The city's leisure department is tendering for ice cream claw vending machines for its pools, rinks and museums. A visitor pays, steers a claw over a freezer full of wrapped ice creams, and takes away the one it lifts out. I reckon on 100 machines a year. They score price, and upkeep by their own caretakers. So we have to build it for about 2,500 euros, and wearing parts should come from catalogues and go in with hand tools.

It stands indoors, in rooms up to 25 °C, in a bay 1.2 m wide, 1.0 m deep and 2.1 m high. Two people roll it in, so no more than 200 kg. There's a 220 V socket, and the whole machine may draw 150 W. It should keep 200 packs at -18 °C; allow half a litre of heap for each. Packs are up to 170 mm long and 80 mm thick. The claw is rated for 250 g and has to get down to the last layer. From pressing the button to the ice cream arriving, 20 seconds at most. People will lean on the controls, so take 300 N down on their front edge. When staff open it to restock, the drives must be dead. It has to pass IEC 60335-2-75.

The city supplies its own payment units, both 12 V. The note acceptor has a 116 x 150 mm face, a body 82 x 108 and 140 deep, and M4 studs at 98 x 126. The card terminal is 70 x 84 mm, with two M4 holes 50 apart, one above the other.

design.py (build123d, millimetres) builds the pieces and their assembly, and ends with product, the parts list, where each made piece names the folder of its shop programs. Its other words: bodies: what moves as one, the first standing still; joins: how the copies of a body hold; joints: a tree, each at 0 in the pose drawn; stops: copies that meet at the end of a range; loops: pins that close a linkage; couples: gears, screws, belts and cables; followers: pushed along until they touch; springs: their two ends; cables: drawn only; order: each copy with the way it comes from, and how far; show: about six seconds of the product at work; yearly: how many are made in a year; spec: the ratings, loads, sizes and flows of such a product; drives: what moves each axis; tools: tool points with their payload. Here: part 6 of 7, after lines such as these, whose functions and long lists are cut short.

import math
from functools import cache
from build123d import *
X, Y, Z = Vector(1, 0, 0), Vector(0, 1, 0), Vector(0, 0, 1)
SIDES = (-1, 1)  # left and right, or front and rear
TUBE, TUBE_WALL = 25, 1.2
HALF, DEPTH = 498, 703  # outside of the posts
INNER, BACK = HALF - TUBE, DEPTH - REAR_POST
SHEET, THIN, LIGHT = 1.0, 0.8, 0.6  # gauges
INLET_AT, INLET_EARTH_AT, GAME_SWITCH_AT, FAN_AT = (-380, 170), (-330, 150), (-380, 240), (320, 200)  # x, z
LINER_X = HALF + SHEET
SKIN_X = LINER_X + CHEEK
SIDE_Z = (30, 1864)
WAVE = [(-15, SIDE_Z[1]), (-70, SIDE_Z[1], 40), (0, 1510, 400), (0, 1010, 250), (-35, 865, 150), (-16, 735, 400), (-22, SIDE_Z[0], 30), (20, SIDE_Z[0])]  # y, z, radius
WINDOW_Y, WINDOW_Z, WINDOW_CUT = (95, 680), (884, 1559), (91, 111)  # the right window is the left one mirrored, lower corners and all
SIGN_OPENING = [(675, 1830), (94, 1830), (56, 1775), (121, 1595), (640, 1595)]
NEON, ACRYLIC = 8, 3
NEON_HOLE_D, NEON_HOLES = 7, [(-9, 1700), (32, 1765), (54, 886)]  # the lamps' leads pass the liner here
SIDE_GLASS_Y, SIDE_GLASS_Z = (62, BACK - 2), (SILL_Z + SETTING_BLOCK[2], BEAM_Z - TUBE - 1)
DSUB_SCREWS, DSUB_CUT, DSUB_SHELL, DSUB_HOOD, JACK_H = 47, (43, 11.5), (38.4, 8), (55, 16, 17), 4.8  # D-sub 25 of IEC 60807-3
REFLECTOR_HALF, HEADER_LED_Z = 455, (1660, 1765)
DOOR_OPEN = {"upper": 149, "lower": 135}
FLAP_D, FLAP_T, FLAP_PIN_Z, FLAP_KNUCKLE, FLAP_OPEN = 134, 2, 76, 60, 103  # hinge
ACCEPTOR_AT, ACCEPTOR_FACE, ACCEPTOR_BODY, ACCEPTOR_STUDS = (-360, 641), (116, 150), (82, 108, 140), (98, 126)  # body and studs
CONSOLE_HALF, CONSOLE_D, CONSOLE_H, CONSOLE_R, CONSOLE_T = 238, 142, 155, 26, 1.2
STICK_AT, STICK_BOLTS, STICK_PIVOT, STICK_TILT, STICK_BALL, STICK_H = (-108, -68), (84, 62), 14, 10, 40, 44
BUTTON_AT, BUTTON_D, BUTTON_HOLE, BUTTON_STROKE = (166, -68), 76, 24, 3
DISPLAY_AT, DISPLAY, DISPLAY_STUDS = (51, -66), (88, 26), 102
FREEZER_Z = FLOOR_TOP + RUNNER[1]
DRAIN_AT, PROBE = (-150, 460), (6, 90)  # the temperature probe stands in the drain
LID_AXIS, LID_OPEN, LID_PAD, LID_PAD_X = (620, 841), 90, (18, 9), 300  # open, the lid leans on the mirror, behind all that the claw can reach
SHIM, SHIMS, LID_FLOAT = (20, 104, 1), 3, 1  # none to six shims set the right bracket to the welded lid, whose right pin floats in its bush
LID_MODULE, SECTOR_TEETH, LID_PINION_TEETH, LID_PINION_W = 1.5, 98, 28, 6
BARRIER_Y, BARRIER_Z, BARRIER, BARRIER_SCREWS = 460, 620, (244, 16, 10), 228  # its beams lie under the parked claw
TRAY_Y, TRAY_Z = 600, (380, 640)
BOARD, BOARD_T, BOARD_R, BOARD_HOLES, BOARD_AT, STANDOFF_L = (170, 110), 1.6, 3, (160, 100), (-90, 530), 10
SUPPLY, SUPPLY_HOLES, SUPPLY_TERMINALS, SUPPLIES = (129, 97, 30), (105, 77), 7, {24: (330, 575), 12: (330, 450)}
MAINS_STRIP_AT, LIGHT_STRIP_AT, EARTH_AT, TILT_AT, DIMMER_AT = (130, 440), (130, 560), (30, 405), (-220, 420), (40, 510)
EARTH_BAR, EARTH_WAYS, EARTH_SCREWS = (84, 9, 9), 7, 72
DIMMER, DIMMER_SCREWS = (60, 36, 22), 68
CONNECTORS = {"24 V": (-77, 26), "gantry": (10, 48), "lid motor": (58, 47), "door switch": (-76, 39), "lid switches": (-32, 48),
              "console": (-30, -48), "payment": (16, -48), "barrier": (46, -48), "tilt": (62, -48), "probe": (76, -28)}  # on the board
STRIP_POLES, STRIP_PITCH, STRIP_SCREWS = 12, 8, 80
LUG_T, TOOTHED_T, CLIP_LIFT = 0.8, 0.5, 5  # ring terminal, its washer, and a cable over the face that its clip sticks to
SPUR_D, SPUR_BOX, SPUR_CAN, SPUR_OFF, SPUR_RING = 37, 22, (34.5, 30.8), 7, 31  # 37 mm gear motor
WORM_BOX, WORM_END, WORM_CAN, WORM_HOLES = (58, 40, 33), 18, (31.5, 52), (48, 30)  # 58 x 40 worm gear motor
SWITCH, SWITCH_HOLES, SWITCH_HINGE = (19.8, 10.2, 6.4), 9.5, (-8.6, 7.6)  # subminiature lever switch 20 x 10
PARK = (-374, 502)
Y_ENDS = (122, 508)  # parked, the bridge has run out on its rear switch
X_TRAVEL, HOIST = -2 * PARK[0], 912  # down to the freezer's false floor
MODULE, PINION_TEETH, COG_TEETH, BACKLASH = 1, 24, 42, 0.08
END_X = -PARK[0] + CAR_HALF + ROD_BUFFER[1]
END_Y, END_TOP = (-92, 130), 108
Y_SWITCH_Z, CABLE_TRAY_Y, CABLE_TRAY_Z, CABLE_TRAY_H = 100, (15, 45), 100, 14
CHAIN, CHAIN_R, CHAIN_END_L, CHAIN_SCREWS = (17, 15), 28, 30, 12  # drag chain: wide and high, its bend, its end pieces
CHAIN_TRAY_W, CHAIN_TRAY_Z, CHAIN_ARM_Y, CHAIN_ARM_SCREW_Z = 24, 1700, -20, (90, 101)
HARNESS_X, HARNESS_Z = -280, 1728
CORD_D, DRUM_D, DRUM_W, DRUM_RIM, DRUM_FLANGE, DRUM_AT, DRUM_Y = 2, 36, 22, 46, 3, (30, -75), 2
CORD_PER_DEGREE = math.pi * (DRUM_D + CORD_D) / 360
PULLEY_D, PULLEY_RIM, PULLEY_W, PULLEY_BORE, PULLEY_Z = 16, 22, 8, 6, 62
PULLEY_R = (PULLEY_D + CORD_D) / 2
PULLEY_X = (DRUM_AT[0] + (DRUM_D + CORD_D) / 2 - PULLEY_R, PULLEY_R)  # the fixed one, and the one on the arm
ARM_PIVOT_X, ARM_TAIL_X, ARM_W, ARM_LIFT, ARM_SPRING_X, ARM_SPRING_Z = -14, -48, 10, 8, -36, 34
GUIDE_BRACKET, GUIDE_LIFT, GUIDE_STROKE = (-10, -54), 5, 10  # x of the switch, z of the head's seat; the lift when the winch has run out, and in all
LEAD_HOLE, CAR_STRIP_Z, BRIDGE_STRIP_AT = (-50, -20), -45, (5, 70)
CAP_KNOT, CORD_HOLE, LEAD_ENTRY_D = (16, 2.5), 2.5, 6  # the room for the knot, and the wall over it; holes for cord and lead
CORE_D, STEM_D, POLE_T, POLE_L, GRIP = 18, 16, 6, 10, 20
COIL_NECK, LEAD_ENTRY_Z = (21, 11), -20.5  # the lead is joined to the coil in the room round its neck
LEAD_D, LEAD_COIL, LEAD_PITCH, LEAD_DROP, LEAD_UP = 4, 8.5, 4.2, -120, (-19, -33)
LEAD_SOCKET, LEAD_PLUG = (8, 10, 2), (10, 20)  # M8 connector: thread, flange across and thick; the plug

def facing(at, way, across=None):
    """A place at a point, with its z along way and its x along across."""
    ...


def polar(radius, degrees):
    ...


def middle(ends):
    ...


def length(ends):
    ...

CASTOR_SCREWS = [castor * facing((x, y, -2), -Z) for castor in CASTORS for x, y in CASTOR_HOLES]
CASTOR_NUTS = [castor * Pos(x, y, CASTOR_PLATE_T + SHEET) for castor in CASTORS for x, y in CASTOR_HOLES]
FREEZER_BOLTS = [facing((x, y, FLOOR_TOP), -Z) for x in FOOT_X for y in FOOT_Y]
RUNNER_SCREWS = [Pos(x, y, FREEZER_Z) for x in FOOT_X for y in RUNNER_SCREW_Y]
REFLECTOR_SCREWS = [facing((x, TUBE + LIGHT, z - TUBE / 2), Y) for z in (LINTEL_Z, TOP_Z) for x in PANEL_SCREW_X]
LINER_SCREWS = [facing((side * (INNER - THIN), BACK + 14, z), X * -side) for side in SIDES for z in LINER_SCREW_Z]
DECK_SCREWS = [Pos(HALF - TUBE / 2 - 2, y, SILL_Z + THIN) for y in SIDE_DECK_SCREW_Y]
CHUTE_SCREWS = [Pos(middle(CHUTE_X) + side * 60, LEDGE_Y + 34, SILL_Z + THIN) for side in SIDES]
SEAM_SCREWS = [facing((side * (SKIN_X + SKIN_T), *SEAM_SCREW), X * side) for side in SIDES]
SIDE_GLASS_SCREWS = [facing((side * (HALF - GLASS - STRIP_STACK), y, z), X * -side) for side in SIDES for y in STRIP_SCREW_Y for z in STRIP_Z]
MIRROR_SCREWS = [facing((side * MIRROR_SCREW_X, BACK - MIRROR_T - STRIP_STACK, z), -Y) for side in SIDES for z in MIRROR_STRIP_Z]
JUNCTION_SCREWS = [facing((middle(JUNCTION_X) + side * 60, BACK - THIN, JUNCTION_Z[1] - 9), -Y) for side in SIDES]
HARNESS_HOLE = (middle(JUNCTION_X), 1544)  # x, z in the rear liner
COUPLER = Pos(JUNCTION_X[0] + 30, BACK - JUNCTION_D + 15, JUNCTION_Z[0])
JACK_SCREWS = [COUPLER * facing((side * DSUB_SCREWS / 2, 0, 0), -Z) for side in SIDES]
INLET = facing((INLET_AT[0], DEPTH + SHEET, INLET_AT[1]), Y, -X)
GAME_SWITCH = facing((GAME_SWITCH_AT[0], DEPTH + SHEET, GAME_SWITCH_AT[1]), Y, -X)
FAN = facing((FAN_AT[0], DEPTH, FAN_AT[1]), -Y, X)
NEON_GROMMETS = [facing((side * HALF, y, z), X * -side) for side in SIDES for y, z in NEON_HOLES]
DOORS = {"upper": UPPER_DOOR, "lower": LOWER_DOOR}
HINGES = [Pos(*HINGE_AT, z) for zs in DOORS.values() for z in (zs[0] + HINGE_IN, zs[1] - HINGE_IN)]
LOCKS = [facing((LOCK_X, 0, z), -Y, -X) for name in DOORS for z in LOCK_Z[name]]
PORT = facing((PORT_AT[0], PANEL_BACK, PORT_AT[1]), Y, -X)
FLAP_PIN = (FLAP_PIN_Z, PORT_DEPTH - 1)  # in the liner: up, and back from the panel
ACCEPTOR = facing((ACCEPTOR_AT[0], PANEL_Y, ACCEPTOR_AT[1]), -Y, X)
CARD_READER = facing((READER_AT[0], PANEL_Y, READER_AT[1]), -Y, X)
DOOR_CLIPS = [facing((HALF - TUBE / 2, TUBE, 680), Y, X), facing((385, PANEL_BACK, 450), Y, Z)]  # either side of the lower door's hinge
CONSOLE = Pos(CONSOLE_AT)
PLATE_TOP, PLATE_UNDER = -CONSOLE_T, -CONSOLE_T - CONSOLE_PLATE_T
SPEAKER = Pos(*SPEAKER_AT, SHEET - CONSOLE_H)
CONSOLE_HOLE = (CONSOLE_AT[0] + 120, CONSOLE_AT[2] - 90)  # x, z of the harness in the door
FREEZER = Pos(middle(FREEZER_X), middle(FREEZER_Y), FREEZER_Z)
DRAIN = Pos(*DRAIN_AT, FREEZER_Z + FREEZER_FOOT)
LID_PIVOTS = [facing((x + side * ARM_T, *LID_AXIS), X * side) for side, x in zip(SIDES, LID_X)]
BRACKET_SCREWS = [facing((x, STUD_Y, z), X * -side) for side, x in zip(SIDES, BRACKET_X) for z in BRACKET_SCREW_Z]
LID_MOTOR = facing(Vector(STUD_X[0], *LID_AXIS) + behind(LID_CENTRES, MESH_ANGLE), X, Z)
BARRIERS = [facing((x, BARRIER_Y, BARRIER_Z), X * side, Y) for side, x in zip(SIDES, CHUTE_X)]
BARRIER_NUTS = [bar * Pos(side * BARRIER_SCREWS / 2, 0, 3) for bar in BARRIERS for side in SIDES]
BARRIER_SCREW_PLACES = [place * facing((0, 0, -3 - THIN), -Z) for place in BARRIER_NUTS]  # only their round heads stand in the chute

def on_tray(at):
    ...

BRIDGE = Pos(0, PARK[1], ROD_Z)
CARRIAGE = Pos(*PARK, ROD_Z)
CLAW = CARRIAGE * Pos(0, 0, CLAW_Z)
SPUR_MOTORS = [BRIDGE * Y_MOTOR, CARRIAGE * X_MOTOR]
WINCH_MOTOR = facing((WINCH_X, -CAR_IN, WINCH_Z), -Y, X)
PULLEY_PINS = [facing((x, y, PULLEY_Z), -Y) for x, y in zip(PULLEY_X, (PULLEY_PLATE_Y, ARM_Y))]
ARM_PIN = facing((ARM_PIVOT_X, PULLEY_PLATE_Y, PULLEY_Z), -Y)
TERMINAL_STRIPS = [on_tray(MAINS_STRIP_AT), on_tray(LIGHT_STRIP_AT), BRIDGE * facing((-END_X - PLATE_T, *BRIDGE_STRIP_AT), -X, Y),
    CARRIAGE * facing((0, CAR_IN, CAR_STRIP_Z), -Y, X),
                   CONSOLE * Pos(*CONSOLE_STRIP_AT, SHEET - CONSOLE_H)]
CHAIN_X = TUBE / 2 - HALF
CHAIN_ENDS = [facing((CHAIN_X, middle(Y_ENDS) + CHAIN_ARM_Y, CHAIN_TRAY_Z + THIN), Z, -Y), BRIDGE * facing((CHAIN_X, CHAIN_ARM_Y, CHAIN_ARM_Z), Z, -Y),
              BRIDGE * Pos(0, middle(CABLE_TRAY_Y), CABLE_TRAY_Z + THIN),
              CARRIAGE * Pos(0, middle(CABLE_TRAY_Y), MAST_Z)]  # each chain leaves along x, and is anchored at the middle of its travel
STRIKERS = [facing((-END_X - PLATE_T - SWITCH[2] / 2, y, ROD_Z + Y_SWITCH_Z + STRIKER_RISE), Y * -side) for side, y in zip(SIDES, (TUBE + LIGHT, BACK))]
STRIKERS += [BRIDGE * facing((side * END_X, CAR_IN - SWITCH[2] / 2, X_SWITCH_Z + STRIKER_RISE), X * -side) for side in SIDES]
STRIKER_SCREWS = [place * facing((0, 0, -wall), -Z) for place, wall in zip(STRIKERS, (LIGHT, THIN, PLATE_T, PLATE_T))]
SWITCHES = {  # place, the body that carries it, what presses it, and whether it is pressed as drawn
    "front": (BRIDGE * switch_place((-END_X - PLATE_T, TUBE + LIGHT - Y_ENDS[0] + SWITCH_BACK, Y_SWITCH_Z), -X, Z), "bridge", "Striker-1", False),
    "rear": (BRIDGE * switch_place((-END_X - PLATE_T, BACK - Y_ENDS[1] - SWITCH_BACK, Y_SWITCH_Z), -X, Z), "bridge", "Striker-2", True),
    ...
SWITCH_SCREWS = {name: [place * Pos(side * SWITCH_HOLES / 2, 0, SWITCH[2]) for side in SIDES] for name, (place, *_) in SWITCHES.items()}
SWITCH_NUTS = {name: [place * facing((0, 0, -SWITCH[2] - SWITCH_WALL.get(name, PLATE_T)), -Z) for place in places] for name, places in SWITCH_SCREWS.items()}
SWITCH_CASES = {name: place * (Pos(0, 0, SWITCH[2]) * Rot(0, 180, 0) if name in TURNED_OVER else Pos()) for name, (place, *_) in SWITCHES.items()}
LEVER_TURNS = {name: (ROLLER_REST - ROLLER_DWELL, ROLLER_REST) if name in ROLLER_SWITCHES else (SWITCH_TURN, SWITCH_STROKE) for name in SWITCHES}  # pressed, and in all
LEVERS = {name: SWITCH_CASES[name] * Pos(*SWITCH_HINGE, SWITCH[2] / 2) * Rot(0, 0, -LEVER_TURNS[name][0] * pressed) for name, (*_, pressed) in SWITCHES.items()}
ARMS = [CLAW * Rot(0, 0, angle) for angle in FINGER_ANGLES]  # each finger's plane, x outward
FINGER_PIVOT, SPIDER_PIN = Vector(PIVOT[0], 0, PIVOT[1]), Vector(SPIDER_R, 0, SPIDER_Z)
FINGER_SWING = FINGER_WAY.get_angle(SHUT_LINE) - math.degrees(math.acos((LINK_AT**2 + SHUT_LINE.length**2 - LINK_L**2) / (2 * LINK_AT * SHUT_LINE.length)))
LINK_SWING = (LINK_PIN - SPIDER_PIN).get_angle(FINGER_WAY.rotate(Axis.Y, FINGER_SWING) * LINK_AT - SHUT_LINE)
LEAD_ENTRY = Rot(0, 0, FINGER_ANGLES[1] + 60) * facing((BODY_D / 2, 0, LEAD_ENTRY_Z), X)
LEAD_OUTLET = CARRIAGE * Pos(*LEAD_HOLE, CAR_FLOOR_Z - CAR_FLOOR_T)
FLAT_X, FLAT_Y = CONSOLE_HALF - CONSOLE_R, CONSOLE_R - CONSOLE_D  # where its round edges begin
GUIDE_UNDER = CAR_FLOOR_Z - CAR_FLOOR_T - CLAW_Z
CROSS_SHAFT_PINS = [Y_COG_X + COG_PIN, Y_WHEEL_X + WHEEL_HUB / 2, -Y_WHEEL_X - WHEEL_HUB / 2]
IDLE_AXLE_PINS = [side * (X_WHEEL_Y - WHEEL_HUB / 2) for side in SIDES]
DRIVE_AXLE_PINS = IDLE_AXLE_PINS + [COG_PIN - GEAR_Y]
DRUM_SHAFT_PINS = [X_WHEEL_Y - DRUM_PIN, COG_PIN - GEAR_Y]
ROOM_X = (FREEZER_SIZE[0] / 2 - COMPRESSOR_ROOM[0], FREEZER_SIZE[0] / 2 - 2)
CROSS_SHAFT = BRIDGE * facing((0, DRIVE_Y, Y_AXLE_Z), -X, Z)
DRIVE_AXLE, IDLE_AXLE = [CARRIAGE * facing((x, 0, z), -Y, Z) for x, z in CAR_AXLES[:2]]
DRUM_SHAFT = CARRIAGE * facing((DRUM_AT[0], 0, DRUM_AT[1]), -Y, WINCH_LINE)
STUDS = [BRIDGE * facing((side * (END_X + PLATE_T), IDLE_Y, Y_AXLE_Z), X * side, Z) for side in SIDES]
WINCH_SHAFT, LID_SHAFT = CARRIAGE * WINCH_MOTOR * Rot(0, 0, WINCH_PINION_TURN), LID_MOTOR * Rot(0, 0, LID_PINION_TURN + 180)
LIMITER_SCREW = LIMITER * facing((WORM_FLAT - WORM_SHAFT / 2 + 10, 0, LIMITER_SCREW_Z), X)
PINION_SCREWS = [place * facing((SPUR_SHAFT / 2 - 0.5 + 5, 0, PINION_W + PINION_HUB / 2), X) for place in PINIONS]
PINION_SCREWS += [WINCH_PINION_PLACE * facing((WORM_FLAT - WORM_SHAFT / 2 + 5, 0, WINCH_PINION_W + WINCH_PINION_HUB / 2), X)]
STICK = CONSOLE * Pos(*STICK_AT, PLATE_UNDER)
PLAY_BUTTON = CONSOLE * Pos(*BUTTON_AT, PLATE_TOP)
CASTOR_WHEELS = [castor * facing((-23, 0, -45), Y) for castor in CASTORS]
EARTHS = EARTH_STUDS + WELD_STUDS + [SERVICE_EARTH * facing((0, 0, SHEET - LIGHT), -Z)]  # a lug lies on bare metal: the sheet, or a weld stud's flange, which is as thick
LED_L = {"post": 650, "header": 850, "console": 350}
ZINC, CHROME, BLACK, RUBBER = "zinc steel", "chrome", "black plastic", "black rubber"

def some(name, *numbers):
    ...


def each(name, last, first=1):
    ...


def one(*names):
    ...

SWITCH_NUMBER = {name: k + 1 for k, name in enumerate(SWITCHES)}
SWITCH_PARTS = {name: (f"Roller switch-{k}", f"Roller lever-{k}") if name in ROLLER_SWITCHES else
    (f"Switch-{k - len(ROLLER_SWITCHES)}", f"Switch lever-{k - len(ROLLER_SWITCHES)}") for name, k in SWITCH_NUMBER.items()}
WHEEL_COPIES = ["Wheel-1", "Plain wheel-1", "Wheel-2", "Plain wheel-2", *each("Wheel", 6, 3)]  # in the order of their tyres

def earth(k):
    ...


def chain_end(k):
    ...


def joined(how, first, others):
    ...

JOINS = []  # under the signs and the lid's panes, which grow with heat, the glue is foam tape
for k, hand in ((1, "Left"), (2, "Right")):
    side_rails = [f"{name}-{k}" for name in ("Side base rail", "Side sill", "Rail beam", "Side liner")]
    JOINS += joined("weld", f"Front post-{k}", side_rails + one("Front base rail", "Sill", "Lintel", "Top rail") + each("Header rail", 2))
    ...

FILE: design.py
JOINS += joined("weld", "Front post-2", each("Hinge pin", 4)) + joined("weld", "Lintel-1", one("Door switch lug")) + [["Sill-1", "Door switch lug-2", "weld"]] + joined("weld", "Door panel-1",
    one("Lower lock stile", "Lower hinge stile"))
JOINS += joined("weld", "Console top-1", one("Console back", "Control plate")) + joined("weld", "Console front-1", one("Console band"))
JOINS += joined("glue", "Header sign-1", one("Header light")) + joined("glue", "Console front-1", one("Front window")) + joined("glue", "Console bottom-1",
    one("Console LED strip")) + joined("glue", "Lid gasket-1", each("Lid cross tube", 2))
JOINS += joined("press", "Door panel-1", some("Stud", 1, 2, 3, 4, 11)) + joined("press", "Console back-1", each("Stud", 8, 5)) + joined("press", "Control plate-1",
    each("Stud", 10, 9))
JOINS += joined("press", "Electronics tray-1", each("Standoff", 6)) + joined("press", "Inlet panel-1", ["Stud-12"]) + joined("press", "Collar-1",
    each("Finger pin", 3))
JOINS += [[plate, f"Bush-{k + 1}", "press"] for k, plate in enumerate(one("Left end plate", "Right end plate", *["Front plate"] * 3, *["Rear plate"] * 3, "Motor bracket",
    "Switch bracket", "Pinion stay"))]
PINNED = {"Cross shaft": CROSS_SHAFT_PINS, "Drive axle": DRIVE_AXLE_PINS, "Idle axle": IDLE_AXLE_PINS, "Drum shaft": DRUM_SHAFT_PINS}
JOINS += [[f"{shaft}-1", f"Cross pin-{k + 1}", "press"] for k, shaft in enumerate(shaft for shaft, hubs in PINNED.items() for _ in hubs)]

JOINS += [["Inlet panel-1", "Mains inlet-1", "snap"], ["Rear liner-1", "Liner grommet-1", "snap"], ["Door panel-1", "Door grommet-1", "snap"],
    ["Inlet panel-1", "Game switch-1", "snap"], ["Control plate-1", "Dust washer-1", "rests"], ["Freezer-1", "False floor-1", "rests"],
    ["Freezer-1", "Temperature probe-1", "glue"]]
for k in range(1, 5):
    JOINS += joined("linked", f"Key ring-{k}", some("Key", k, k + 4)) + [["Front post-1", f"Door stop-{k}", "weld"], [f"Door stop-{k}", f"Door pad-{k}", "glue"]]
JOINS += [[f"Finger-{k}", f"Finger tip-{k}", "glue"] for k in range(1, 4)] + joined("glue", "Port liner-1", one("Flap pin"))
JOINS += joined("glue", "Display-1", each("Display digit", 4))  # they are potted into the bought module
JOINS += [[name, f"Tyre-{k}", "press"] for k, name in enumerate(WHEEL_COPIES, 1)]
JOINS += [["Lid side tube-1", "Lid sector-1", "weld"], ["Lid side tube-2", "Lid arm-1", "weld"], ["Limiter hub-1", "Limiter journal-1", "press"],
    ["Pole piece-1", "Pole washer-1", "glue"], ["Claw body-1", "Lead bush-1", "glue"]]
JOINS += [[name, f"Weld stud-{k}", "weld"] for k, name in enumerate(["Rear stud-1", "Rear stud-1", "Front post-2", *one("Upper hinge stile", "Console bottom")], 1)]
JOINS += [[name, f"Cable clip-{k}", "glue"] for k, name in enumerate(["Front post-2", *one("Door panel", "Rear liner", "Rear plate")], 1)]


# ======================================================================================
# How it moves
def hinge(name, on, place, way=None, **words):
    """A hinge about the z of a place."""
    return {"name": name, "type": "hinge", "on": on, "moves": name, "at": place.position, "axis": way or place.z_axis.direction, **words}


def slide(name, on, place, way, ends, **words):
    return {"name": name, "type": "slide", "on": on, "moves": name, "at": place.position, "axis": way, "range": list(ends), **words}


Y_RANGE = [y - PARK[1] for y in Y_ENDS]
LOCKED = {"upper": {"lock 1": 90, "lock 2": 90}, "lower": {"lock 3": 90, "lock 4": 90}}
JOINTS = [
    slide("bridge", "cabinet", BRIDGE, Y, Y_RANGE),
    slide("carriage", "bridge", CARRIAGE, X, (0, X_TRAVEL)),
    {"name": "hoist", "type": "cord", "on": "carriage", "moves": "claw", "at": (CLAW * Pos(0, 0, GUIDE_UNDER)).position, "axis": -Z, "range": [0, HOIST]},
    {**slide("plunger", "claw", CLAW, Z, (0, GRIP)), "name": "grip"},
    *[hinge(f"finger {k + 1}", "claw", arm * facing(FINGER_PIVOT, Y), range=[0, FINGER_SWING]) for k, arm in enumerate(ARMS)],
    *[hinge(f"link {k + 1}", "plunger", arm * facing(SPIDER_PIN, Y), range=[0, LINK_SWING]) for k, arm in enumerate(ARMS)],
    hinge("lid", "cabinet", LID_PIVOTS[0], range=[0, LID_OPEN]),  # it is driven only while the carriage is on its home switch
    hinge("lid pinion", "cabinet", LID_MOTOR),
    hinge("cross shaft", "bridge", CROSS_SHAFT),
    hinge("left wheel", "bridge", STUDS[0], -X),
    hinge("right wheel", "bridge", STUDS[1], -X),
    hinge("bridge pinion", "bridge", SPUR_MOTORS[0]),
    hinge("drive axle", "carriage", DRIVE_AXLE),
    hinge("idle axle", "carriage", IDLE_AXLE),
    hinge("carriage pinion", "carriage", SPUR_MOTORS[1]),
    hinge("drum", "carriage", DRUM_SHAFT, Y, range=[0, HOIST / CORD_PER_DEGREE], after={"lid": LID_OPEN, "bridge": -230, "carriage": 400}),
    hinge("winch pinion", "carriage", WINCH_SHAFT, Y),
    hinge("slack arm", "carriage", CARRIAGE * ARM_PIN, range=[0, ARM_LIFT], holds_by="load"),
    hinge("fixed pulley", "carriage", CARRIAGE * PULLEY_PINS[0]),
    hinge("arm pulley", "slack arm", CARRIAGE * PULLEY_PINS[1]),
    slide("guide tube", "carriage", CLAW, Z, (-GUIDE_LIFT, GUIDE_STROKE - GUIDE_LIFT)),
    *[hinge(f"{name} switch", carrier, LEVERS[name], range=[turn - LEVER_TURNS[name][0] * pressed for turn in (0, LEVER_TURNS[name][1])], way=-LEVERS[name].z_axis.direction)
        for name, (_, carrier, _, pressed) in SWITCHES.items()],
    *[hinge(f"{name} door", "cabinet", HINGES[2 * k], range=[0, DOOR_OPEN[name]], after=LOCKED[name], lifts_off=True) for k, name in enumerate(DOORS)],
    *[hinge(f"lock {k + 1}", "upper door" if k < 2 else "lower door", lock, range=[0, 90], holds_by=[f"Lock plug-{k + 1}", f"Lock barrel-{k + 1}"])
        for k, lock in enumerate(LOCKS)],
    *[slide(f"keys {k + 1}", f"lock {k + 1}", lock, -Y, (0, 16), loose=True) for k, lock in enumerate(LOCKS)],
    hinge("flap", "lower door", PORT * Pos(0, *FLAP_PIN), X, range=[0, FLAP_OPEN], holds_by="hand"),
    {"name": "joystick", "type": "ball", "on": "lower door", "moves": "joystick", "at": (STICK * Pos(0, 0, -STICK_PIVOT)).position, "axis": Z,
        "range": {"tilt": [-STICK_TILT, STICK_TILT], "lean": [-STICK_TILT, STICK_TILT]}, "holds_by": "hand"},
    slide("play button", "lower door", PLAY_BUTTON, -Z, (0, BUTTON_STROKE), holds_by="hand"),
    *[hinge(f"castor wheel {k + 1}", "cabinet", place) for k, place in enumerate(CASTOR_WHEELS)],
    hinge("fan", "cabinet", FAN),
]
STOPS = [
    {"joint": "bridge", "at": Y_RANGE[0], "between": ["Left end plate-1", "Rail buffer-1"]},
    {"joint": "bridge", "at": Y_RANGE[1], "between": ["Left end plate-1", "Rail buffer-2"]},
    {"joint": "carriage", "at": 0, "between": ["Tie rod-1", "Rod buffer-1"]},
    {"joint": "carriage", "at": X_TRAVEL, "between": ["Tie rod-2", "Rod buffer-3"]},
    {"joint": "grip", "at": 0, "between": ["Plunger-1", "Floor washer-1"]},
    {"joint": "grip", "at": GRIP, "between": ["Plunger-1", "Pole washer-1"]},
    {"joint": "guide tube", "at": -GUIDE_LIFT, "between": ["Guide tube-1", "Top switch bracket-1"]},
    {"joint": "guide tube", "at": GUIDE_STROKE - GUIDE_LIFT, "between": ["Guide clip-1", "Carriage floor-1"]},
    {"joint": "lid", "at": LID_OPEN, "between": ["Lid pad-1", "Mirror-1"]},
    {"joint": "flap", "at": FLAP_OPEN, "between": ["Flap-1", "Chute baffle-1"]},
    {"joint": "slack arm", "at": 0, "between": ["Pin screw-2", "Pulley plate-1"]},
    {"joint": "slack arm", "at": ARM_LIFT, "between": ["Pin screw-2", "Pulley plate-1"]},
]
COUPLES = [
    *[{"follows": name, "drive": "bridge", "between": [tyre, rail], "friction": True}
        for name, tyre, rail in (("cross shaft", "Tyre-1", "Rail-1"), ("left wheel", "Tyre-3", "Rail-1"), ("right wheel", "Tyre-4", "Rail-2"))],
    *[{"follows": name, "drive": "carriage", "between": [tyre, "Bridge rod-1"], "friction": True} for name, tyre in (("drive axle", "Tyre-5"), ("idle axle", "Tyre-7"))],
    *[{"follows": name, "drive": shaft, "ratio": -COG_TEETH / PINION_TEETH, "between": [pinion_name, f"Cog-{k + 1}"]}
      for k, (name, shaft, pinion_name) in enumerate((("bridge pinion", "cross shaft", "Pinion-1"), ("carriage pinion", "drive axle", "Pinion-2"),
          ("winch pinion", "drum", "Winch pinion-1")))],
    {"follows": "hoist", "drive": "drum", "ratio": CORD_PER_DEGREE, "drum": "Drum-1"},
    {"follows": "lid pinion", "drive": "lid", "ratio": SECTOR_TEETH / LID_PINION_TEETH, "between": ["Lid pinion-1", "Lid sector-1"]},
]
DRIVES = [
    {"joint": "bridge", "by": ["Travel motor-1", "Travel motor shaft-1"], "rated": 17, "peak": 21, "speed": 190},  # at the peak the tyres slip
    {"joint": "carriage", "by": ["Travel motor-2", "Travel motor shaft-2"], "rated": 10, "peak": 10, "speed": 190},  # the motor gives 17, the tyres pass on 10
    {"joint": "drum", "by": ["Winch motor-1", "Winch motor shaft-1"], "rated": 0.55, "peak": 1.1, "speed": 680,
        "brake": True},
    {"joint": "grip", "by": ["Claw coil-1", "Plunger-1"], "rated": 24, "peak": 41, "speed": 70},  # the pull grows as the gap shuts: 24 wide open, 37 on a portion
    {"joint": "lid", "by": ["Lid motor-1", "Lid motor shaft-1"], "rated": 11, "peak": 14, "speed": 17,
        "brake": True},
]


# ======================================================================================
# Wiring
def spot(place, x=0, y=0, z=0):
    return (place * Pos(x, y, z)).position


def run(body, *points, frame=Pos()):
    """Points of a cable on one body; tuples are measured in the frame."""
    return [(body, point if isinstance(point, Vector) else spot(frame, *point)) for point in points]


def cable(diameter, finish, way):
    """Straight from point to point, with bends of three diameters or as wide as the room allows."""
    legs = [after[1] - before[1] for before, after in zip(way, way[1:])]
    through = [[*way[0], legs[0].normalized()]]
    for k, (body, corner) in enumerate(way[1:-1]):
        into, out = legs[k], legs[k + 1]
        reach = min(3.2 * diameter * math.tan(math.radians(into.get_angle(out)) / 2) + 0.5, into.length * (0.48 if k else 0.95), out.length * (0.48 if k + 3 < len(way) else 0.95))
        through += [[body, corner - into.normalized() * reach, into.normalized()], [body, corner + out.normalized() * reach, out.normalized()]]
    return {"d": diameter, "finish": finish, "through": through + [[*way[-1], legs[-1].normalized()]]}


def pole(strip, number, side, lead=12):
    """Out of a terminal strip's pole."""
    return [spot(TERMINAL_STRIPS[strip - 1], (number - 6.5) * STRIP_PITCH, side * (8.25 + out), 3.4) for out in (0, lead)]


def terminal(volts, number, lead=14):
    """Out of a supply's screw terminal: live, neutral, earth, then minus and plus."""
    return [spot(on_tray(SUPPLIES[volts]), SUPPLY[0] / 2 - 2 + out, (number - (SUPPLY_TERMINALS + 1) / 2) * 9.5, 12) for out in (0, lead)]


def earth_way(number, side):
    """Out of the earth bar."""
    return [spot(on_tray(EARTH_AT), (number - (EARTH_WAYS + 1) / 2) * STRIP_PITCH, side * (EARTH_BAR[1] / 2 + out), EARTH_BAR[2] / 2) for out in (0, 14)]


def dimmer_terminal(x, side):
    """The supply comes in below, and the lamps' feed leaves above."""
    return [spot(on_tray(DIMMER_AT), x, side * (DIMMER[1] / 2 + out), 8) for out in (0, 12)]


def plug(name, lead=30):
    """Up from a connector of the main board."""
    return [spot(on_tray(BOARD_AT), *CONNECTORS[name], STANDOFF_L - SHEET + BOARD_T + out) for out in (0, lead)]


def board_terminal(number):
    """Sideways out of the main board's 24 V terminal block."""
    x, y = CONNECTORS["24 V"]
    return [spot(on_tray(BOARD_AT), x - 4.6 - out, y - 5.08 * number, STANDOFF_L - SHEET + BOARD_T + 4) for out in (0, 14)]


def tag(name, lead=8):
    """Out of a switch's tags."""
    return [spot(SWITCH_CASES[name], 0.8, -9.3 - out, SWITCH[2] / 2) for out in (0, lead)]


def back(points):
    return points[::-1]


def level(point, **changes):
    return Vector(changes.get("x", point.X), changes.get("y", point.Y), changes.get("z", point.Z))


def arc(centre, y, radius, first, last):
    """The cord round a wheel of the carriage, with its direction at every 45 degrees."""
    angles = range(first, last + 1, 45)
    return [["carriage", spot(CARRIAGE, centre[0] + polar(radius, a).X, y, centre[1] + polar(radius, a).Y), Vector(polar(1, a + 90).X, 0, polar(1, a + 90).Y)] for a in angles]


def coiled():
    """The coiled lead by quarter turns: down from its plug, round a loop, and up to the claw."""
    down, up = Vector(*LEAD_HOLE), Vector(*LEAD_UP)
    across, radius, step = (up - down).normalized(), (up - down).length / 2, LEAD_PITCH / 4
    bends = 4 * math.floor(math.pi * (radius - LEAD_COIL) / LEAD_D)
    line = [("carriage", down + Z * (LEAD_DROP + k * step), -Z) for k in range(round((-13 - LEAD_DROP) / step), 0, -1)]
    for k in range(bends):
        cos, sin, _ = polar(1, 180 * k / bends)
        line.append(("claw", (down + up) / 2 + Z * LEAD_DROP - (across * cos + Z * sin) * radius, across * sin - Z * cos))
    line += [("claw", up + Z * (LEAD_DROP + k * step), Z) for k in range(round((LEAD_ENTRY_Z - 2 - LEAD_DROP) / step))]
    turns = []
    for k, (body, at, way) in enumerate(line):
        cos, sin, _ = polar(1, 90 * k)
        radial = Z.cross(across) * cos + way.cross(Z.cross(across)) * sin
        turns.append([body, spot(CLAW, *(at + radial * LEAD_COIL)), (way.cross(radial) * 2 * math.pi * LEAD_COIL + way * LEAD_PITCH).normalized()])
    return turns


def drag_chain(first, bodies):
    """From its fixed end along the tray, round its bend, and back to its moving end, which lies two radii higher."""
    fixed, moving = (CHAIN_ENDS[k] * Pos(CHAIN_END_L / 2, 0, CHAIN[1] / 2) for k in (first, first + 1))
    way, travel = fixed.x_axis.direction, (length(Y_ENDS), X_TRAVEL)[first // 2]
    bend = fixed.position + way * (travel / 4 + 5 + (moving.position - fixed.position).dot(way) / 2)
    return {"d": CHAIN[1], "finish": BLACK, "through": [[bodies[0], fixed.position, way], [bodies[0], bend, way], [bodies[0], bend + (way + Z) * CHAIN_R, Z],
        [bodies[0], bend + Z * 2 * CHAIN_R, -way], [bodies[1], moving.position, -way]]}


def chain_mouth(k, lead=30):
    """A harness runs in through a chain's end piece."""
    return [spot(CHAIN_ENDS[k], x, 0, CHAIN[1] / 2 + 1) for x in (-CHAIN_END_L / 2 - lead, CHAIN_END_L / 2)]


FLEX = 4  # a sheathed lead of two to five cores
LIVE, NEUTRAL, EARTH, PLUS, MINUS, GREY = "brown plastic", "blue plastic", "green plastic", "red plastic", BLACK, "#d8d8e0 plastic"
DOOR_LUG, INLET_LUG, MAINS_LUG, FRAME_LUG, POST_LUG, UPPER_LUG, CONSOLE_LUG, SERVICE_LUG = [spot(stud, z=SHEET + 1.2) + way * 4
    for stud, way in zip(EARTHS, (X, X, -Z, X, -Z, -Z, -X, X))]
FREEZER_FORK = pole(1, 4.5, -1, 40)[1] + Y * 8  # where a sheath ends and its cores part
LIGHT_FORK = pole(2, 2.5, 1, 24)[1] + Y * 6
RELAY_BOX = spot(FREEZER, middle(ROOM_X) - 5, 245, 90)
OVER_TRAY, DUCT_Y, CAVITY_X = TRAY_Z[1] + 14, BACK + TUBE + 5.5, middle((LINER_X, SKIN_X))


def panel_wire(finish, start, y, end):
    """From a rear panel, slack enough to lay the panel down, and up to a terminal on the tray."""
    return cable(2.5, finish, run("cabinet", *start, level(start[-1], y=y), level(start[-1], x=end[1].X, y=y), level(end[1], y=y, z=TRAY_Z[0] - 10), *back(end)))


def link_wire(finish, start, end, lift):
    """Across the tray, from one terminal up to a layer of its own and down to the other."""
    return cable(2, finish, run("cabinet", *start, level(start[1], y=TRAY_Y + lift), level(end[1], y=TRAY_Y + lift), *back(end)))


def side_lamps(side):
    x, wide, strip_z = side * CAVITY_X, side * (SKIN_X - 3), HEADER_LED_Z[side < 0]
    window_edge, (_, (header_y, header_z), (post_y, post_z)) = WINDOW_Y[0] - NEON, NEON_HOLES
    sign_edge = Vector(x, *SIGN_OPENING[2]) - Y * NEON
    return [cable(FLEX, GREY, run("cabinet", *points)) for points in (
        (LIGHT_FORK, level(LIGHT_FORK, y=634, z=615), level(LIGHT_FORK, y=634, z=OVER_TRAY), (x, 634, OVER_TRAY), (x, 70, OVER_TRAY), (x, 70, 1020), (x, window_edge, 1020)),
        ((x, window_edge, 1030), (x, 24, 1030), (x, 24, SIDE_Z[0] + 2), (x, WAVE[-1][0] + 0.5, SIDE_Z[0] - 2)),
        ((x, window_edge, 1010), (x, post_y, 1010), (wide, post_y, post_z), (side * (HALF - 26), post_y, post_z), (side * (HALF - 26), post_y, post_z + 28),
            (side * (HALF - 2), post_y, middle(SIDE_GLASS_Z) - LED_L["post"] / 2 + 18)),
        ((x, window_edge, 1420), (x, 6, 1420), (x, 6, sign_edge.Z), sign_edge),
        (sign_edge + Vector(0, 8, -22), (wide, header_y + 8, header_z - 26), (wide, header_y, header_z), (side * 464, header_y, header_z), (side * 464, 18, header_z),
            *[(side * 464, 18, strip_z)] * (side > 0), (side * LED_L["header"] / 2, TUBE - 1.5, strip_z)),
    )]


LID_TAGS = spot(LID_MOTOR, WORM_END - WORM_BOX[0] - WORM_CAN[1] - 8, 10.5, -WORM_BOX[2] / 2)
SPUR_TAGS = [spot(motor, 11, -SPUR_OFF, -SPUR_BOX - SPUR_CAN[1] - 4) for motor in SPUR_MOTORS]
WINCH_TAGS = spot(CARRIAGE * WINCH_MOTOR, WORM_END - WORM_BOX[0] - WORM_CAN[1] - 8, 10.5, -WORM_BOX[2] / 2)
BARRIER_ENDS = [spot(bar, BARRIER_SCREWS / 2 - 8, 5, 8) for bar in BARRIERS]
STICK_TAGS, BUTTON_TAGS = spot(STICK, 27, 0, -31), spot(PLAY_BUTTON, -9.5, 0, -52)


def board_lead(name, *way):
    return cable(FLEX, GREY, run("cabinet", *plug(name), *way))


def console_lead(number, end, way):
    start = pole(5, number, -1)
    return cable(FLEX, GREY, run("lower door", *start, level(start[1], y=start[1].Y - 14, z=start[1].Z + 50), end + way * 14, end))


def carriage_lead(number, side, *way):
    return cable(FLEX, BLACK, run("carriage", *pole(4, number, side, 8), *way, frame=CARRIAGE))


def over_hinge(across):
    """Forward beside the freezer, down through the clip on the post, and in a slack loop to the clip on the door."""
    post, door = (clip * Pos(across, 0, CLIP_LIFT) for clip in DOOR_CLIPS)
    x, top = post.position.X, post.position.Z + 60
    return run("cabinet", (x - 30, 590, top), (x - 30, 90, top), level(post.position, z=top), spot(post, y=60)) + run("lower door", (434 - across, 30, 520),
        spot(door, y=28), spot(door, y=-25))


def door_harness(name, z, across, *way):
    start = plug(name, 40)
    return cable(6, GREY, run("cabinet", *start, level(start[1], y=680, z=z), (415, 680, z), (415, 635, OVER_TRAY + 4)) + over_hinge(across) + run("lower door", *way))


# Rails: 220 V from the fused and switched inlet to the mains strip, which feeds the freezer (55 W) and the light supply. The drive supply hangs on the game switch,
#   so the game can be turned off while the freezer and its fan run on. 144 W while the claw shuts, with the lamps dimmed to a sixth.
#   Earth: inlet -> its own stud on the frame; a second stud -> earth bar on the tray -> supplies, freezer, inlet panel, service panel and lower door, one wire a way;
#   frame -> upper door; lower door -> console, the only lug with two wires, of 0.75 mm2 each.
#   24 V 4.5 A, drive supply -> board. The two door switches, in series, feed only the coil of the drives' relay and a resistor that charges their rail before the relay closes.
#   The controller reads the switches and the rail apart, and so finds a welded relay. With a door open, joystick and button work the operator's menu.
#   12 V 2 A and 5 V 0.5 A, converters on the board -> payment units, console and light barrier; controller.
#   12 V 8.5 A, light supply -> fan (0.2 A), and -> dimmer -> light strip -> lamps (6.9 A undimmed).
# Bridge, carriage and winch motors: one DRV8871 each (3.6 A peak); front, rear, home, far, top and slack switches: inputs.
#   Claw coil: MOSFET with diode, 2 A while the claw shuts, then chopped to 24 W.
#   All 16 cores go through the gantry harness and its plug. Five end at the bridge's strip, eleven run on to the carriage's; the coil's two go on in the coiled lead.
# Lid motor: DRV8871, own lead. Shut and open switches, light barrier, tilt switch: inputs, own leads.
# Temperature probe: own lead. Over -12 C, or with a lid that doesn't shut, the controller takes no money and shows why.
# Joystick, button, display, loudspeaker and console lamp: console harness. Note acceptor and card reader: payment harness.
# The worms of winch and lid hold their loads without a brake; no axis has an encoder. The claw lands wherever it is let down, and the slack switch ends the pay-out.
CABLES = [
    {"d": CORD_D, "finish": "white plastic", "through": [
        *arc(DRUM_AT, DRUM_Y, (DRUM_D + CORD_D) / 2, -90, 0), *arc((PULLEY_X[0], PULLEY_Z), DRUM_Y, PULLEY_R, 0, 90), *arc((PULLEY_X[1], PULLEY_Z), 0, PULLEY_R, 90, 180),
        ["carriage", spot(CLAW, z=GUIDE_UNDER), -Z], ["claw", spot(CLAW, z=-CAP_KNOT[1]), -Z]]},
    panel_wire(LIVE, [spot(INLET, 7, -15.5, -32)], 627, pole(1, 3, -1)), panel_wire(NEUTRAL, [spot(INLET, -7, -15.5, -32)], 613, pole(1, 6, -1)),
    cable(2.5, LIVE, run("cabinet", spot(INLET, 7, -15.5, -32), spot(INLET, 7, -8, -52), spot(GAME_SWITCH, 0, -3.5, -52), spot(GAME_SWITCH, 0, -3.5, -17))),
    panel_wire(LIVE, [spot(GAME_SWITCH, 0, 3.5, -17)], 631, pole(1, 9, -1)),
    cable(2.5, EARTH, run("cabinet", spot(INLET, 0, -11.5, -32), spot(INLET, 0, -11.5, -60), (-330, 650, 200), (-320, 690, 215), MAINS_LUG + Vector(0, 6, -22), MAINS_LUG)),
    *[panel_wire(EARTH, [lug, lug + Vector(*out)], y, earth_way(number, -1))
        for lug, out, y, number in ((INLET_LUG, (14, -4), 619, 7), (FRAME_LUG, (26, 4), 623, 6), (SERVICE_LUG, (26, -4), 635, 5))],
    *[link_wire(finish, pole(1, number, 1), terminal(volts, k), 26 + 4 * k)
        for volts, live in ((24, 9), (12, 3)) for k, finish, number in ((1, LIVE, live), (2, NEUTRAL, 6))],
    *[link_wire(EARTH, earth_way(number, 1), terminal(volts, 3), 40) for number, volts in enumerate(SUPPLIES, 2)],
    cable(6, BLACK, run("cabinet", RELAY_BOX, level(RELAY_BOX, y=620), level(FREEZER_FORK, y=620, z=260), FREEZER_FORK)),
    *[cable(2.5, finish, run("cabinet", FREEZER_FORK, *back(pole(1, number, -1)))) for finish, number in ((LIVE, 3), (NEUTRAL, 6))],
    cable(2.5, EARTH, run("cabinet", FREEZER_FORK, level(earth_way(4, -1)[1], y=614, z=372), *back(earth_way(4, -1)))),
    cable(2.5, EARTH, run("cabinet", POST_LUG, POST_LUG + Vector(0, 6, -20), POST_LUG + Vector(-2, 10, -90)) + run("upper door", UPPER_LUG + Vector(0, 8, -50), UPPER_LUG)),
    cable(2.5, EARTH, run("cabinet", *earth_way(1, -1), (70, 610, 360), (460, 612, 350)) + over_hinge(7) + run("lower door", DOOR_LUG + Vector(16, 3, 0), DOOR_LUG)),
    cable(2.5, EARTH, run("lower door", DOOR_LUG, DOOR_LUG + Vector(6, 16, 20), (300, 24, 545), (CONSOLE_HOLE[0] + 5, 24, 610),
        (CONSOLE_HOLE[0] + 5, 24, CONSOLE_HOLE[1]), (CONSOLE_HOLE[0] + 5, -22, CONSOLE_HOLE[1]),
                          CONSOLE_LUG + Vector(-20, 0, 6), CONSOLE_LUG)),
    link_wire(PLUS, terminal(24, 6), board_terminal(0), 44), link_wire(MINUS, terminal(24, 4), board_terminal(1), 48),
    link_wire(PLUS, terminal(12, 6), dimmer_terminal(-20, -1), 20), link_wire(MINUS, terminal(12, 4), dimmer_terminal(-12, -1), 24),
    link_wire(PLUS, dimmer_terminal(-20, 1), pole(2, 2, -1), 20), link_wire(MINUS, dimmer_terminal(-12, 1), pole(2, 3, -1), 24),
    *[cable(2, finish, run("cabinet", *pole(2, number, 1), LIGHT_FORK)) for finish, number in ((PLUS, 2), (MINUS, 3))],
    cable(FLEX, GREY, run("cabinet", *terminal(12, 7, 30), level(terminal(12, 7, 30)[1], y=680), (230, 680, FAN_AT[1]), spot(FAN, -59.8, 0, 15))),
    *side_lamps(-1), *side_lamps(1),
    cable(FLEX, GREY, run("cabinet", (CAVITY_X, SIGN_OPENING[2][0] - NEON, SIGN_OPENING[2][1]), (CAVITY_X + 3, NEON_HOLES[0][0], NEON_HOLES[0][1] + 20),
        (CAVITY_X, *NEON_HOLES[0]), (HALF - 2.5, *NEON_HOLES[0]))),
    board_lead("lid motor", (-240, 640, 648), level(LID_TAGS, y=640, z=648), level(LID_TAGS, y=640, z=620), level(LID_TAGS, z=620), LID_TAGS),
    board_lead("lid switches", (-58, 640, 700), (405, 640, 700), (426, 690, 800), (430, 684, 838), *back(tag("shut"))),
    board_lead("lid switches", (-58, 635, 690), (434, 585, 690), (434, 552, 800), (434, 556, 838), *back(tag("open", 6))),
    board_lead("probe", (-166, 640, 440), (-166, 640, 365), (DRAIN_AT[0], 590, 300), (DRAIN_AT[0], 590, FREEZER_Z + 3), level(DRAIN.position, z=FREEZER_Z + 3), DRAIN.position),
    board_lead("door switch", (-40, DUCT_Y, 700), (-375, DUCT_Y, 800), (-375, DUCT_Y, HARNESS_HOLE[1]), (HARNESS_HOLE[0] + 4, BACK, HARNESS_HOLE[1] + 4),
        (-400, 635, 1552), (-482, 635, 1556), (-482, 80, 1556), (-456.8, 60, 1524), tag("door")[0]),
    board_lead("door switch", (-30, 620, 670), (-266.8, 620, 670), (-266.8, 60, 670), (-266.8, 60, 827), tag("lower door")[0]),
    board_lead("tilt", (-190, 630, TILT_AT[1] + 20), spot(on_tray(TILT_AT), 0, 20, 7), spot(on_tray(TILT_AT), 0, 7, 7)),
    *[board_lead("barrier", (-200, 646, OVER_TRAY), (end.X + 3 * side, 646, OVER_TRAY), (end.X + 3 * side, 588, OVER_TRAY), (end.X + 2 * side, 584, end.Z + 2), end)
        for side, end in zip(SIDES, BARRIER_ENDS)],
    door_harness("console", 460, 2.2, (300, 25, 452), (CONSOLE_HOLE[0], 25, 560), (CONSOLE_HOLE[0], 20, CONSOLE_HOLE[1]), (CONSOLE_HOLE[0], -22, CONSOLE_HOLE[1]),
        level(pole(5, 4, 1)[1], y=-22, z=600), pole(5, 4, 1)[0] + Z * 2),
    door_harness("payment", 450, -4.6, (300, 25, 445), (-260, 25, 445), (-260, 17, ACCEPTOR_AT[1]), spot(ACCEPTOR, ACCEPTOR_BODY[0] / 2, 0, -13)),
    cable(FLEX, GREY, run("lower door", spot(ACCEPTOR, 0, ACCEPTOR_BODY[1] / 2, -30), spot(CARD_READER, 0, 0, -30), CARD_READER.position)),
    console_lead(1, STICK_TAGS, X), console_lead(10, BUTTON_TAGS, -X), console_lead(5, spot(CONSOLE, *DISPLAY_AT, PLATE_UNDER - 12), -Z),
    console_lead(3, spot(CONSOLE * SPEAKER, z=28), Z),
    cable(FLEX, GREY, run("lower door", *pole(5, 12, -1), spot(CONSOLE, LED_L["console"] / 2 + 15, FLAT_Y + 8, SHEET + 3 - CONSOLE_H),
        spot(CONSOLE, LED_L["console"] / 2, FLAT_Y + 8, SHEET + 2.1 - CONSOLE_H))),
    cable(7, GREY, run("cabinet", *plug("gantry", 45), (-100, DUCT_Y, 680), (-385, DUCT_Y, 800), (-385, DUCT_Y, HARNESS_HOLE[1]), (-385, 628, HARNESS_HOLE[1]),
        spot(COUPLER, z=60), spot(COUPLER, z=THIN + 7))),
    cable(7, GREY, run("cabinet", spot(COUPLER, -DSUB_HOOD[0] / 2, 0, -13), spot(COUPLER, -46, 0, -13), spot(COUPLER, -46, 0, 50), (HARNESS_X, 636, 1500),
        (HARNESS_X, BACK - CLIP_LIFT, 1620), (HARNESS_X, BACK - CLIP_LIFT, HARNESS_Z), (CHAIN_X, BACK - CLIP_LIFT, HARNESS_Z), (CHAIN_X, 570, CHAIN_TRAY_Z + 5),
        *chain_mouth(0))),
    drag_chain(0, ("cabinet", "bridge")),
    cable(7, GREY, run("bridge", *back(chain_mouth(1)), (-END_X - 8, 25, 112), pole(3, 8, -1)[0] - X * 2, frame=BRIDGE)),
    cable(FLEX, BLACK, run("bridge", *pole(3, 3, -1, 8), (-END_X - 12, -36, 86), level(tag("front")[1], x=-END_X - 7), tag("front")[0], frame=BRIDGE)),
    cable(FLEX, BLACK, run("bridge", *pole(3, 12, -1, 8), (-END_X - 8, 70, 84), *back(tag("rear", 12)), frame=BRIDGE)),
    cable(FLEX, BLACK, run("bridge", *pole(3, 11, -1), (-END_X - 6, 76, END_TOP + 14), (-END_X + 75, 99, END_TOP + 14), SPUR_TAGS[0] + X * 18, SPUR_TAGS[0], frame=BRIDGE)),
    cable(6, BLACK, run("bridge", pole(3, 10, -1)[0] - X * 2, (-END_X - 8, 33, 128), (-END_X + 30, 30, 128), (-END_X + 90, 30, CABLE_TRAY_Z + 5), *chain_mouth(2), frame=BRIDGE)),
    drag_chain(2, ("bridge", "carriage")),
    cable(6, BLACK, run("carriage", *back(chain_mouth(3, 22)), (-34, 55, 152), (0, 57, 146), (0, 57, 110), (8, 56, 70), (8, 56, -20), pole(4, 7, 1)[0] - Y * 2, frame=CARRIAGE)),
    carriage_lead(5, 1, (-12, 57, 10), (-16, 57, 52), *back(tag("home", 14))),
    carriage_lead(8, 1, (14, 57, 10), (18, 57, 52), *back(tag("far", 14))),
    carriage_lead(6, 1, (-12, 52, 0), (-14, 54, 95), (-37.8, 2.8, 99), tag("slack")[0]),
    carriage_lead(4, 1, (-12, 24, -20), (-56, 0, 20), (-58, -3, 50), SPUR_TAGS[1] + Vector(-2, 1, 0)),
    carriage_lead(2, -1, (-50, 40, -64), (-59.5, -20, -34), WINCH_TAGS),
    carriage_lead(4, -1, (-20, 30, -84), *back(tag("top", 14))),
    carriage_lead(1, -1, (-50, 40, -72), (*LEAD_HOLE, -76), spot(LEAD_OUTLET, z=7)),
    {"d": LEAD_D, "finish": "#3c3a48 rubber", "through": [["carriage", spot(LEAD_OUTLET, z=-LEAD_SOCKET[2] - LEAD_PLUG[1]), -Z], *coiled(),
        *[["claw", spot(CLAW * LEAD_ENTRY, z=out), -LEAD_ENTRY.z_axis.direction] for out in (3, -6)]]},  # 55 turns; a cable tie behind the claw's bush takes its pull
]


# ======================================================================================
# Order of assembly
def put(names, *moves, **words):
    """Copies, and the straight moves that take them from their place outward."""
    way = {"from": moves[0].normalized(), "travel": moves[0].length} if len(moves) == 1 else {"path": list(moves)} if moves else {}
    return [{"put": [names] if isinstance(names, str) else names, **way, **words}]


def group(name, steps, *moves, **words):
    return [{"group": name, "steps": steps}] + put(f"@{name}", *moves, **words)

def driven(name, places, travel=20, first=1, then=()):
    """Screws, nuts and pins that come along their own axes; those that look one way go in one step."""
    ways = {}
    for k, place in enumerate(places):
        ways.setdefault(tuple(round(part, 4) for part in place.z_axis.direction), []).append(f"{name}-{first + k}")
    return [step for way, names in ways.items() for step in put(names, Vector(way) * travel, *then)]


def pair(name, travel, *further):
    """The left copy from the left, the right one from the right; a negative travel is from inside."""
    return [step for k, side in enumerate(SIDES) for step in put(f"{name}-{k + 1}", X * side * travel, *further)]


def fit_switch(name):
    place, k = SWITCHES[name][0], SWITCH_NUMBER[name]
    return put(list(SWITCH_PARTS[name]), place.z_axis.direction * 20) + driven("Switch screw", SWITCH_SCREWS[name], 14, 2 * k - 1) + driven("Switch nut",
        SWITCH_NUTS[name], 8, 2 * k - 1)


def fit_strip(k):
    fixings, way = each("Sheet screw", 4) + each("Terminal screw", 4) + each("Terminal nut", 2), TERMINAL_STRIPS[k - 1].z_axis.direction * 20
    return put(f"Terminal strip-{k}", way) + put(fixings[2 * k - 2:2 * k], way)


def fit_earth(k):
    return [step for name in earth(k) for step in put(name, EARTHS[k - 1].z_axis.direction * 20)]


def fit_chain_end(k):
    end, *screws = chain_end(k)
    return put(end, Z * 20) + put(screws, Z * 20)


def fit_striker(k):
    return put(f"Striker-{k}", STRIKERS[k - 1].z_axis.direction * 5, Z * 40) + driven("Striker screw", STRIKER_SCREWS[k - 1:k], 12, k)


def fit_pinion(name, shaft, k):
    return put(name, shaft.z_axis.direction * 25) + driven("Pinion screw", PINION_SCREWS[k - 1:k], 10, k)


def fit_locks(*numbers):
    steps = []
    for k in numbers:
        steps += put([f"Lock barrel-{k}", f"Lock plug-{k}"], Y * -40) + put(f"Lock nut-{k}", Y * 20)
    return steps


LIFT_OUT = Z * 1200  # up through the open top
FRAME = (
    put("Front post-1") + put("Front base rail-1", X * 30) + put("Front post-2", X * 30) + put(each("Side base rail", 2), Y * 30) + put("Rear post-1", Y * 30)
    + put("Rear base rail-1", Y * 60) + put("Rear post-2", Y * 30)
    + put(each("Floor beam", 2), Z * -40) + put(each("Castor plate", 4) + each("Foot block", 4), Z * -40) + put("Floor-1", Z * 1850) + put(each("Rear stud", 2), Y * 60)
    + put(one("Sill", "Lintel", "Top rail"), Y * -40) + put(["Sill-2", "Top rail-2"], Y * 60)
    + pair("Side sill", 40) + pair("Rail beam", 40) + put(each("Header rail", 2), Y * -30) + put(["Door switch lug-1", *each("Door stop", 4)], Y * 20, X * 60, Y * 700) + put("Door switch lug-2", Y * 20, LIFT_OUT)
    + put(each("Weld stud", 3), Y * 30) + pair("Side liner", 30) + pair("Edge strip", 30)
)
for k, (side, hand) in enumerate(zip(SIDES, ("Left", "Right")), 1):
    FRAME += group(f"{hand} skin", put(f"{hand} lower skin-1") + put([f"Side panel-{k}", f"Seam plate-{k}"], X * -side * 30), X * side * 40) + put(f"{hand} upper skin-1",
        X * side * 40)
FRAME += driven("Seam screw", SEAM_SCREWS) + put(each("Hinge pin", 4), Y * -90) + put(each("Castor fork", 4) + each("Castor wheel", 4), Z * -80) + driven("Castor screw",
    CASTOR_SCREWS, 17) + driven("Castor nut", CASTOR_NUTS)
for k in range(1, 5):
    FRAME += group(f"foot {k}", put(f"Levelling foot-{k}") + put(f"Foot nut-{k}", Z * 20), Z * -60)
FRAME += fit_switch("door") + fit_switch("lower door") + fit_earth(3) + fit_earth(4) + fit_earth(5) + put(each("Door pad", 4), Y * -40)
FRAME += driven("Lamp grommet", NEON_GROMMETS, 10) + put("Cable clip-1", Y * 20, X * -100, Y * 700)

CHUTE = (put("Chute slide-1") + put("Chute side-1", X * -20) + put("Chute baffle-1", X * 200) + put("Flared chute side-1", X * 20) + put(each("Edge trim", 2), Y * -20)
    + pair("Light barrier", 20) + driven("Barrier screw", BARRIER_SCREW_PLACES) + driven("Barrier nut", BARRIER_NUTS))
CHEST_STEPS = (put(one("Freezer", "Freezer rim", "Compressor")) + put(each("Freezer runner", 2), Z * -20) + driven("Freezer screw", FREEZER_BOLTS)
    + put("Temperature probe-1", Z * -120) + put("False floor-1", Z * 720))
LID_DRIVE = (put("Motor bracket-1") + put("Bush-9", X * 20) + put("Lid pin-1", X * -20) + put("Lid spacer-1", X * 20) + put(one("Lid motor", "Lid motor shaft"), X * -30)
    + put(each("Lid motor screw", 4), X * 20))
LIMITER_STEPS = put("Limiter hub-1") + put("Limiter journal-1", X * 20) + put("Lid pinion-1", X * 40) + put("Limiter nut-1", X * 40)
LID_STEPS = (
    put("Lid cross tube-1") + pair("Lid side tube", 40) + put("Lid cross tube-2", Y * 40) + put("Lid sector-1", X * -20) + put("Lid arm-1", X * 20)
    + put("Lid pane-1", Z * -20) + put("Lid pane-2", Z * 20) + put("Lid gasket-1", Z * -20) + put(each("Lid pad", 2), Z * 20)
)
COLD = (
    group("chute", CHUTE, Z * 12, Y * 15, X * 200, Z * 1900) + group("freezer", CHEST_STEPS, Y * 700) + driven("Runner screw", RUNNER_SCREWS)
    + group("lid drive", LID_DRIVE, X * 60, Z * -30, Y * 200)
    + group("lid bracket", put("Switch bracket-1") + put("Bush-10", X * -20) + put("Lid pin-2", X * 20) + fit_switch("shut"), X * -4, Y * -60, LIFT_OUT)
    + [step for k in range(SHIMS) for step in put(f"Bracket shim-{k + 1}", Y * 60)] + driven("Bracket screw", BRACKET_SCREWS)
    + group("lid", LID_STEPS, LIFT_OUT, turn={"at": LID_PIVOTS[0].position, "axis": -X, "angle": 72}) + put("Lid pin screw-1", X * 20) + put("Lid pin screw-2", X * -20)
    + fit_switch("open") + group("limiter", LIMITER_STEPS, X * 40, Y * 200) + driven("Limiter screw", [LIMITER_SCREW], 15) + put(each("Stay spacer", 2), X * 50, Y * 200)
    + group("stay", put("Pinion stay-1") + put("Bush-11", X * -20), X * 20, Y * 200) + put(each("Stay screw", 2), X * 45)
)
LINING = (
    put("Side deck-1", Z * 70, X * -60, Y * 10, LIFT_OUT) + put(each("Setting block", 2), X * 60, LIFT_OUT) + put(each("Setting block", 4, 3), Z * 20, X * -60, LIFT_OUT)
    + pair("Side tape", -60, LIFT_OUT) + pair("Top tape", -60, LIFT_OUT) + pair("Side glass", -60, LIFT_OUT)
    + [step for k, side in enumerate(SIDES) for step in put([f"Side tape-{k + 3}", f"Top tape-{k + 3}", *each("Glass sleeve", 4 * k + 4, 4 * k + 1)], X * side * -60, LIFT_OUT)]
    + pair("Side strip", -60, LIFT_OUT) + pair("Top strip", -60, LIFT_OUT)
    + driven("Side glass screw", SIDE_GLASS_SCREWS, 80, then=[LIFT_OUT]) + driven("Deck screw", DECK_SCREWS, 40, then=[X * -80, LIFT_OUT]) + pair("Post LED strip", -60, LIFT_OUT)
    + group("reflector", put("Reflector-1") + put(each("Header LED strip", 2), Y * -20), Y * 20, LIFT_OUT) + driven("Reflector screw", REFLECTOR_SCREWS)
    + group("rear liner", put("Rear liner-1") + put(["Liner grommet-1", "Cable clip-3", *each("Mirror tape", 2)], Y * -70) + put(each("Setting block", 6, 5), Y * -70),
        Z * 10, Y * -10, LIFT_OUT)
    + driven("Liner screw", LINER_SCREWS) + driven("Chute screw", CHUTE_SCREWS)
    + put("Corner trim-1", X * 30, Y * -10, LIFT_OUT) + put("Corner trim-2", X * -30, Y * -10, LIFT_OUT) + put("Mirror-1", Y * -20, LIFT_OUT)
    + put(each("Mirror tape", 4, 3) + each("Mirror sleeve", 4), Y * -20, LIFT_OUT)
    + put(one("Lower mirror strip", "Upper mirror strip"), Y * -10, LIFT_OUT) + driven("Mirror screw", MIRROR_SCREWS)
    + group("junction", put("Junction cover-1") + put("Gantry socket-1", Z * 30) + driven("Jack screw", JACK_SCREWS), Y * -20, LIFT_OUT)
    + driven("Junction screw", JUNCTION_SCREWS)
)
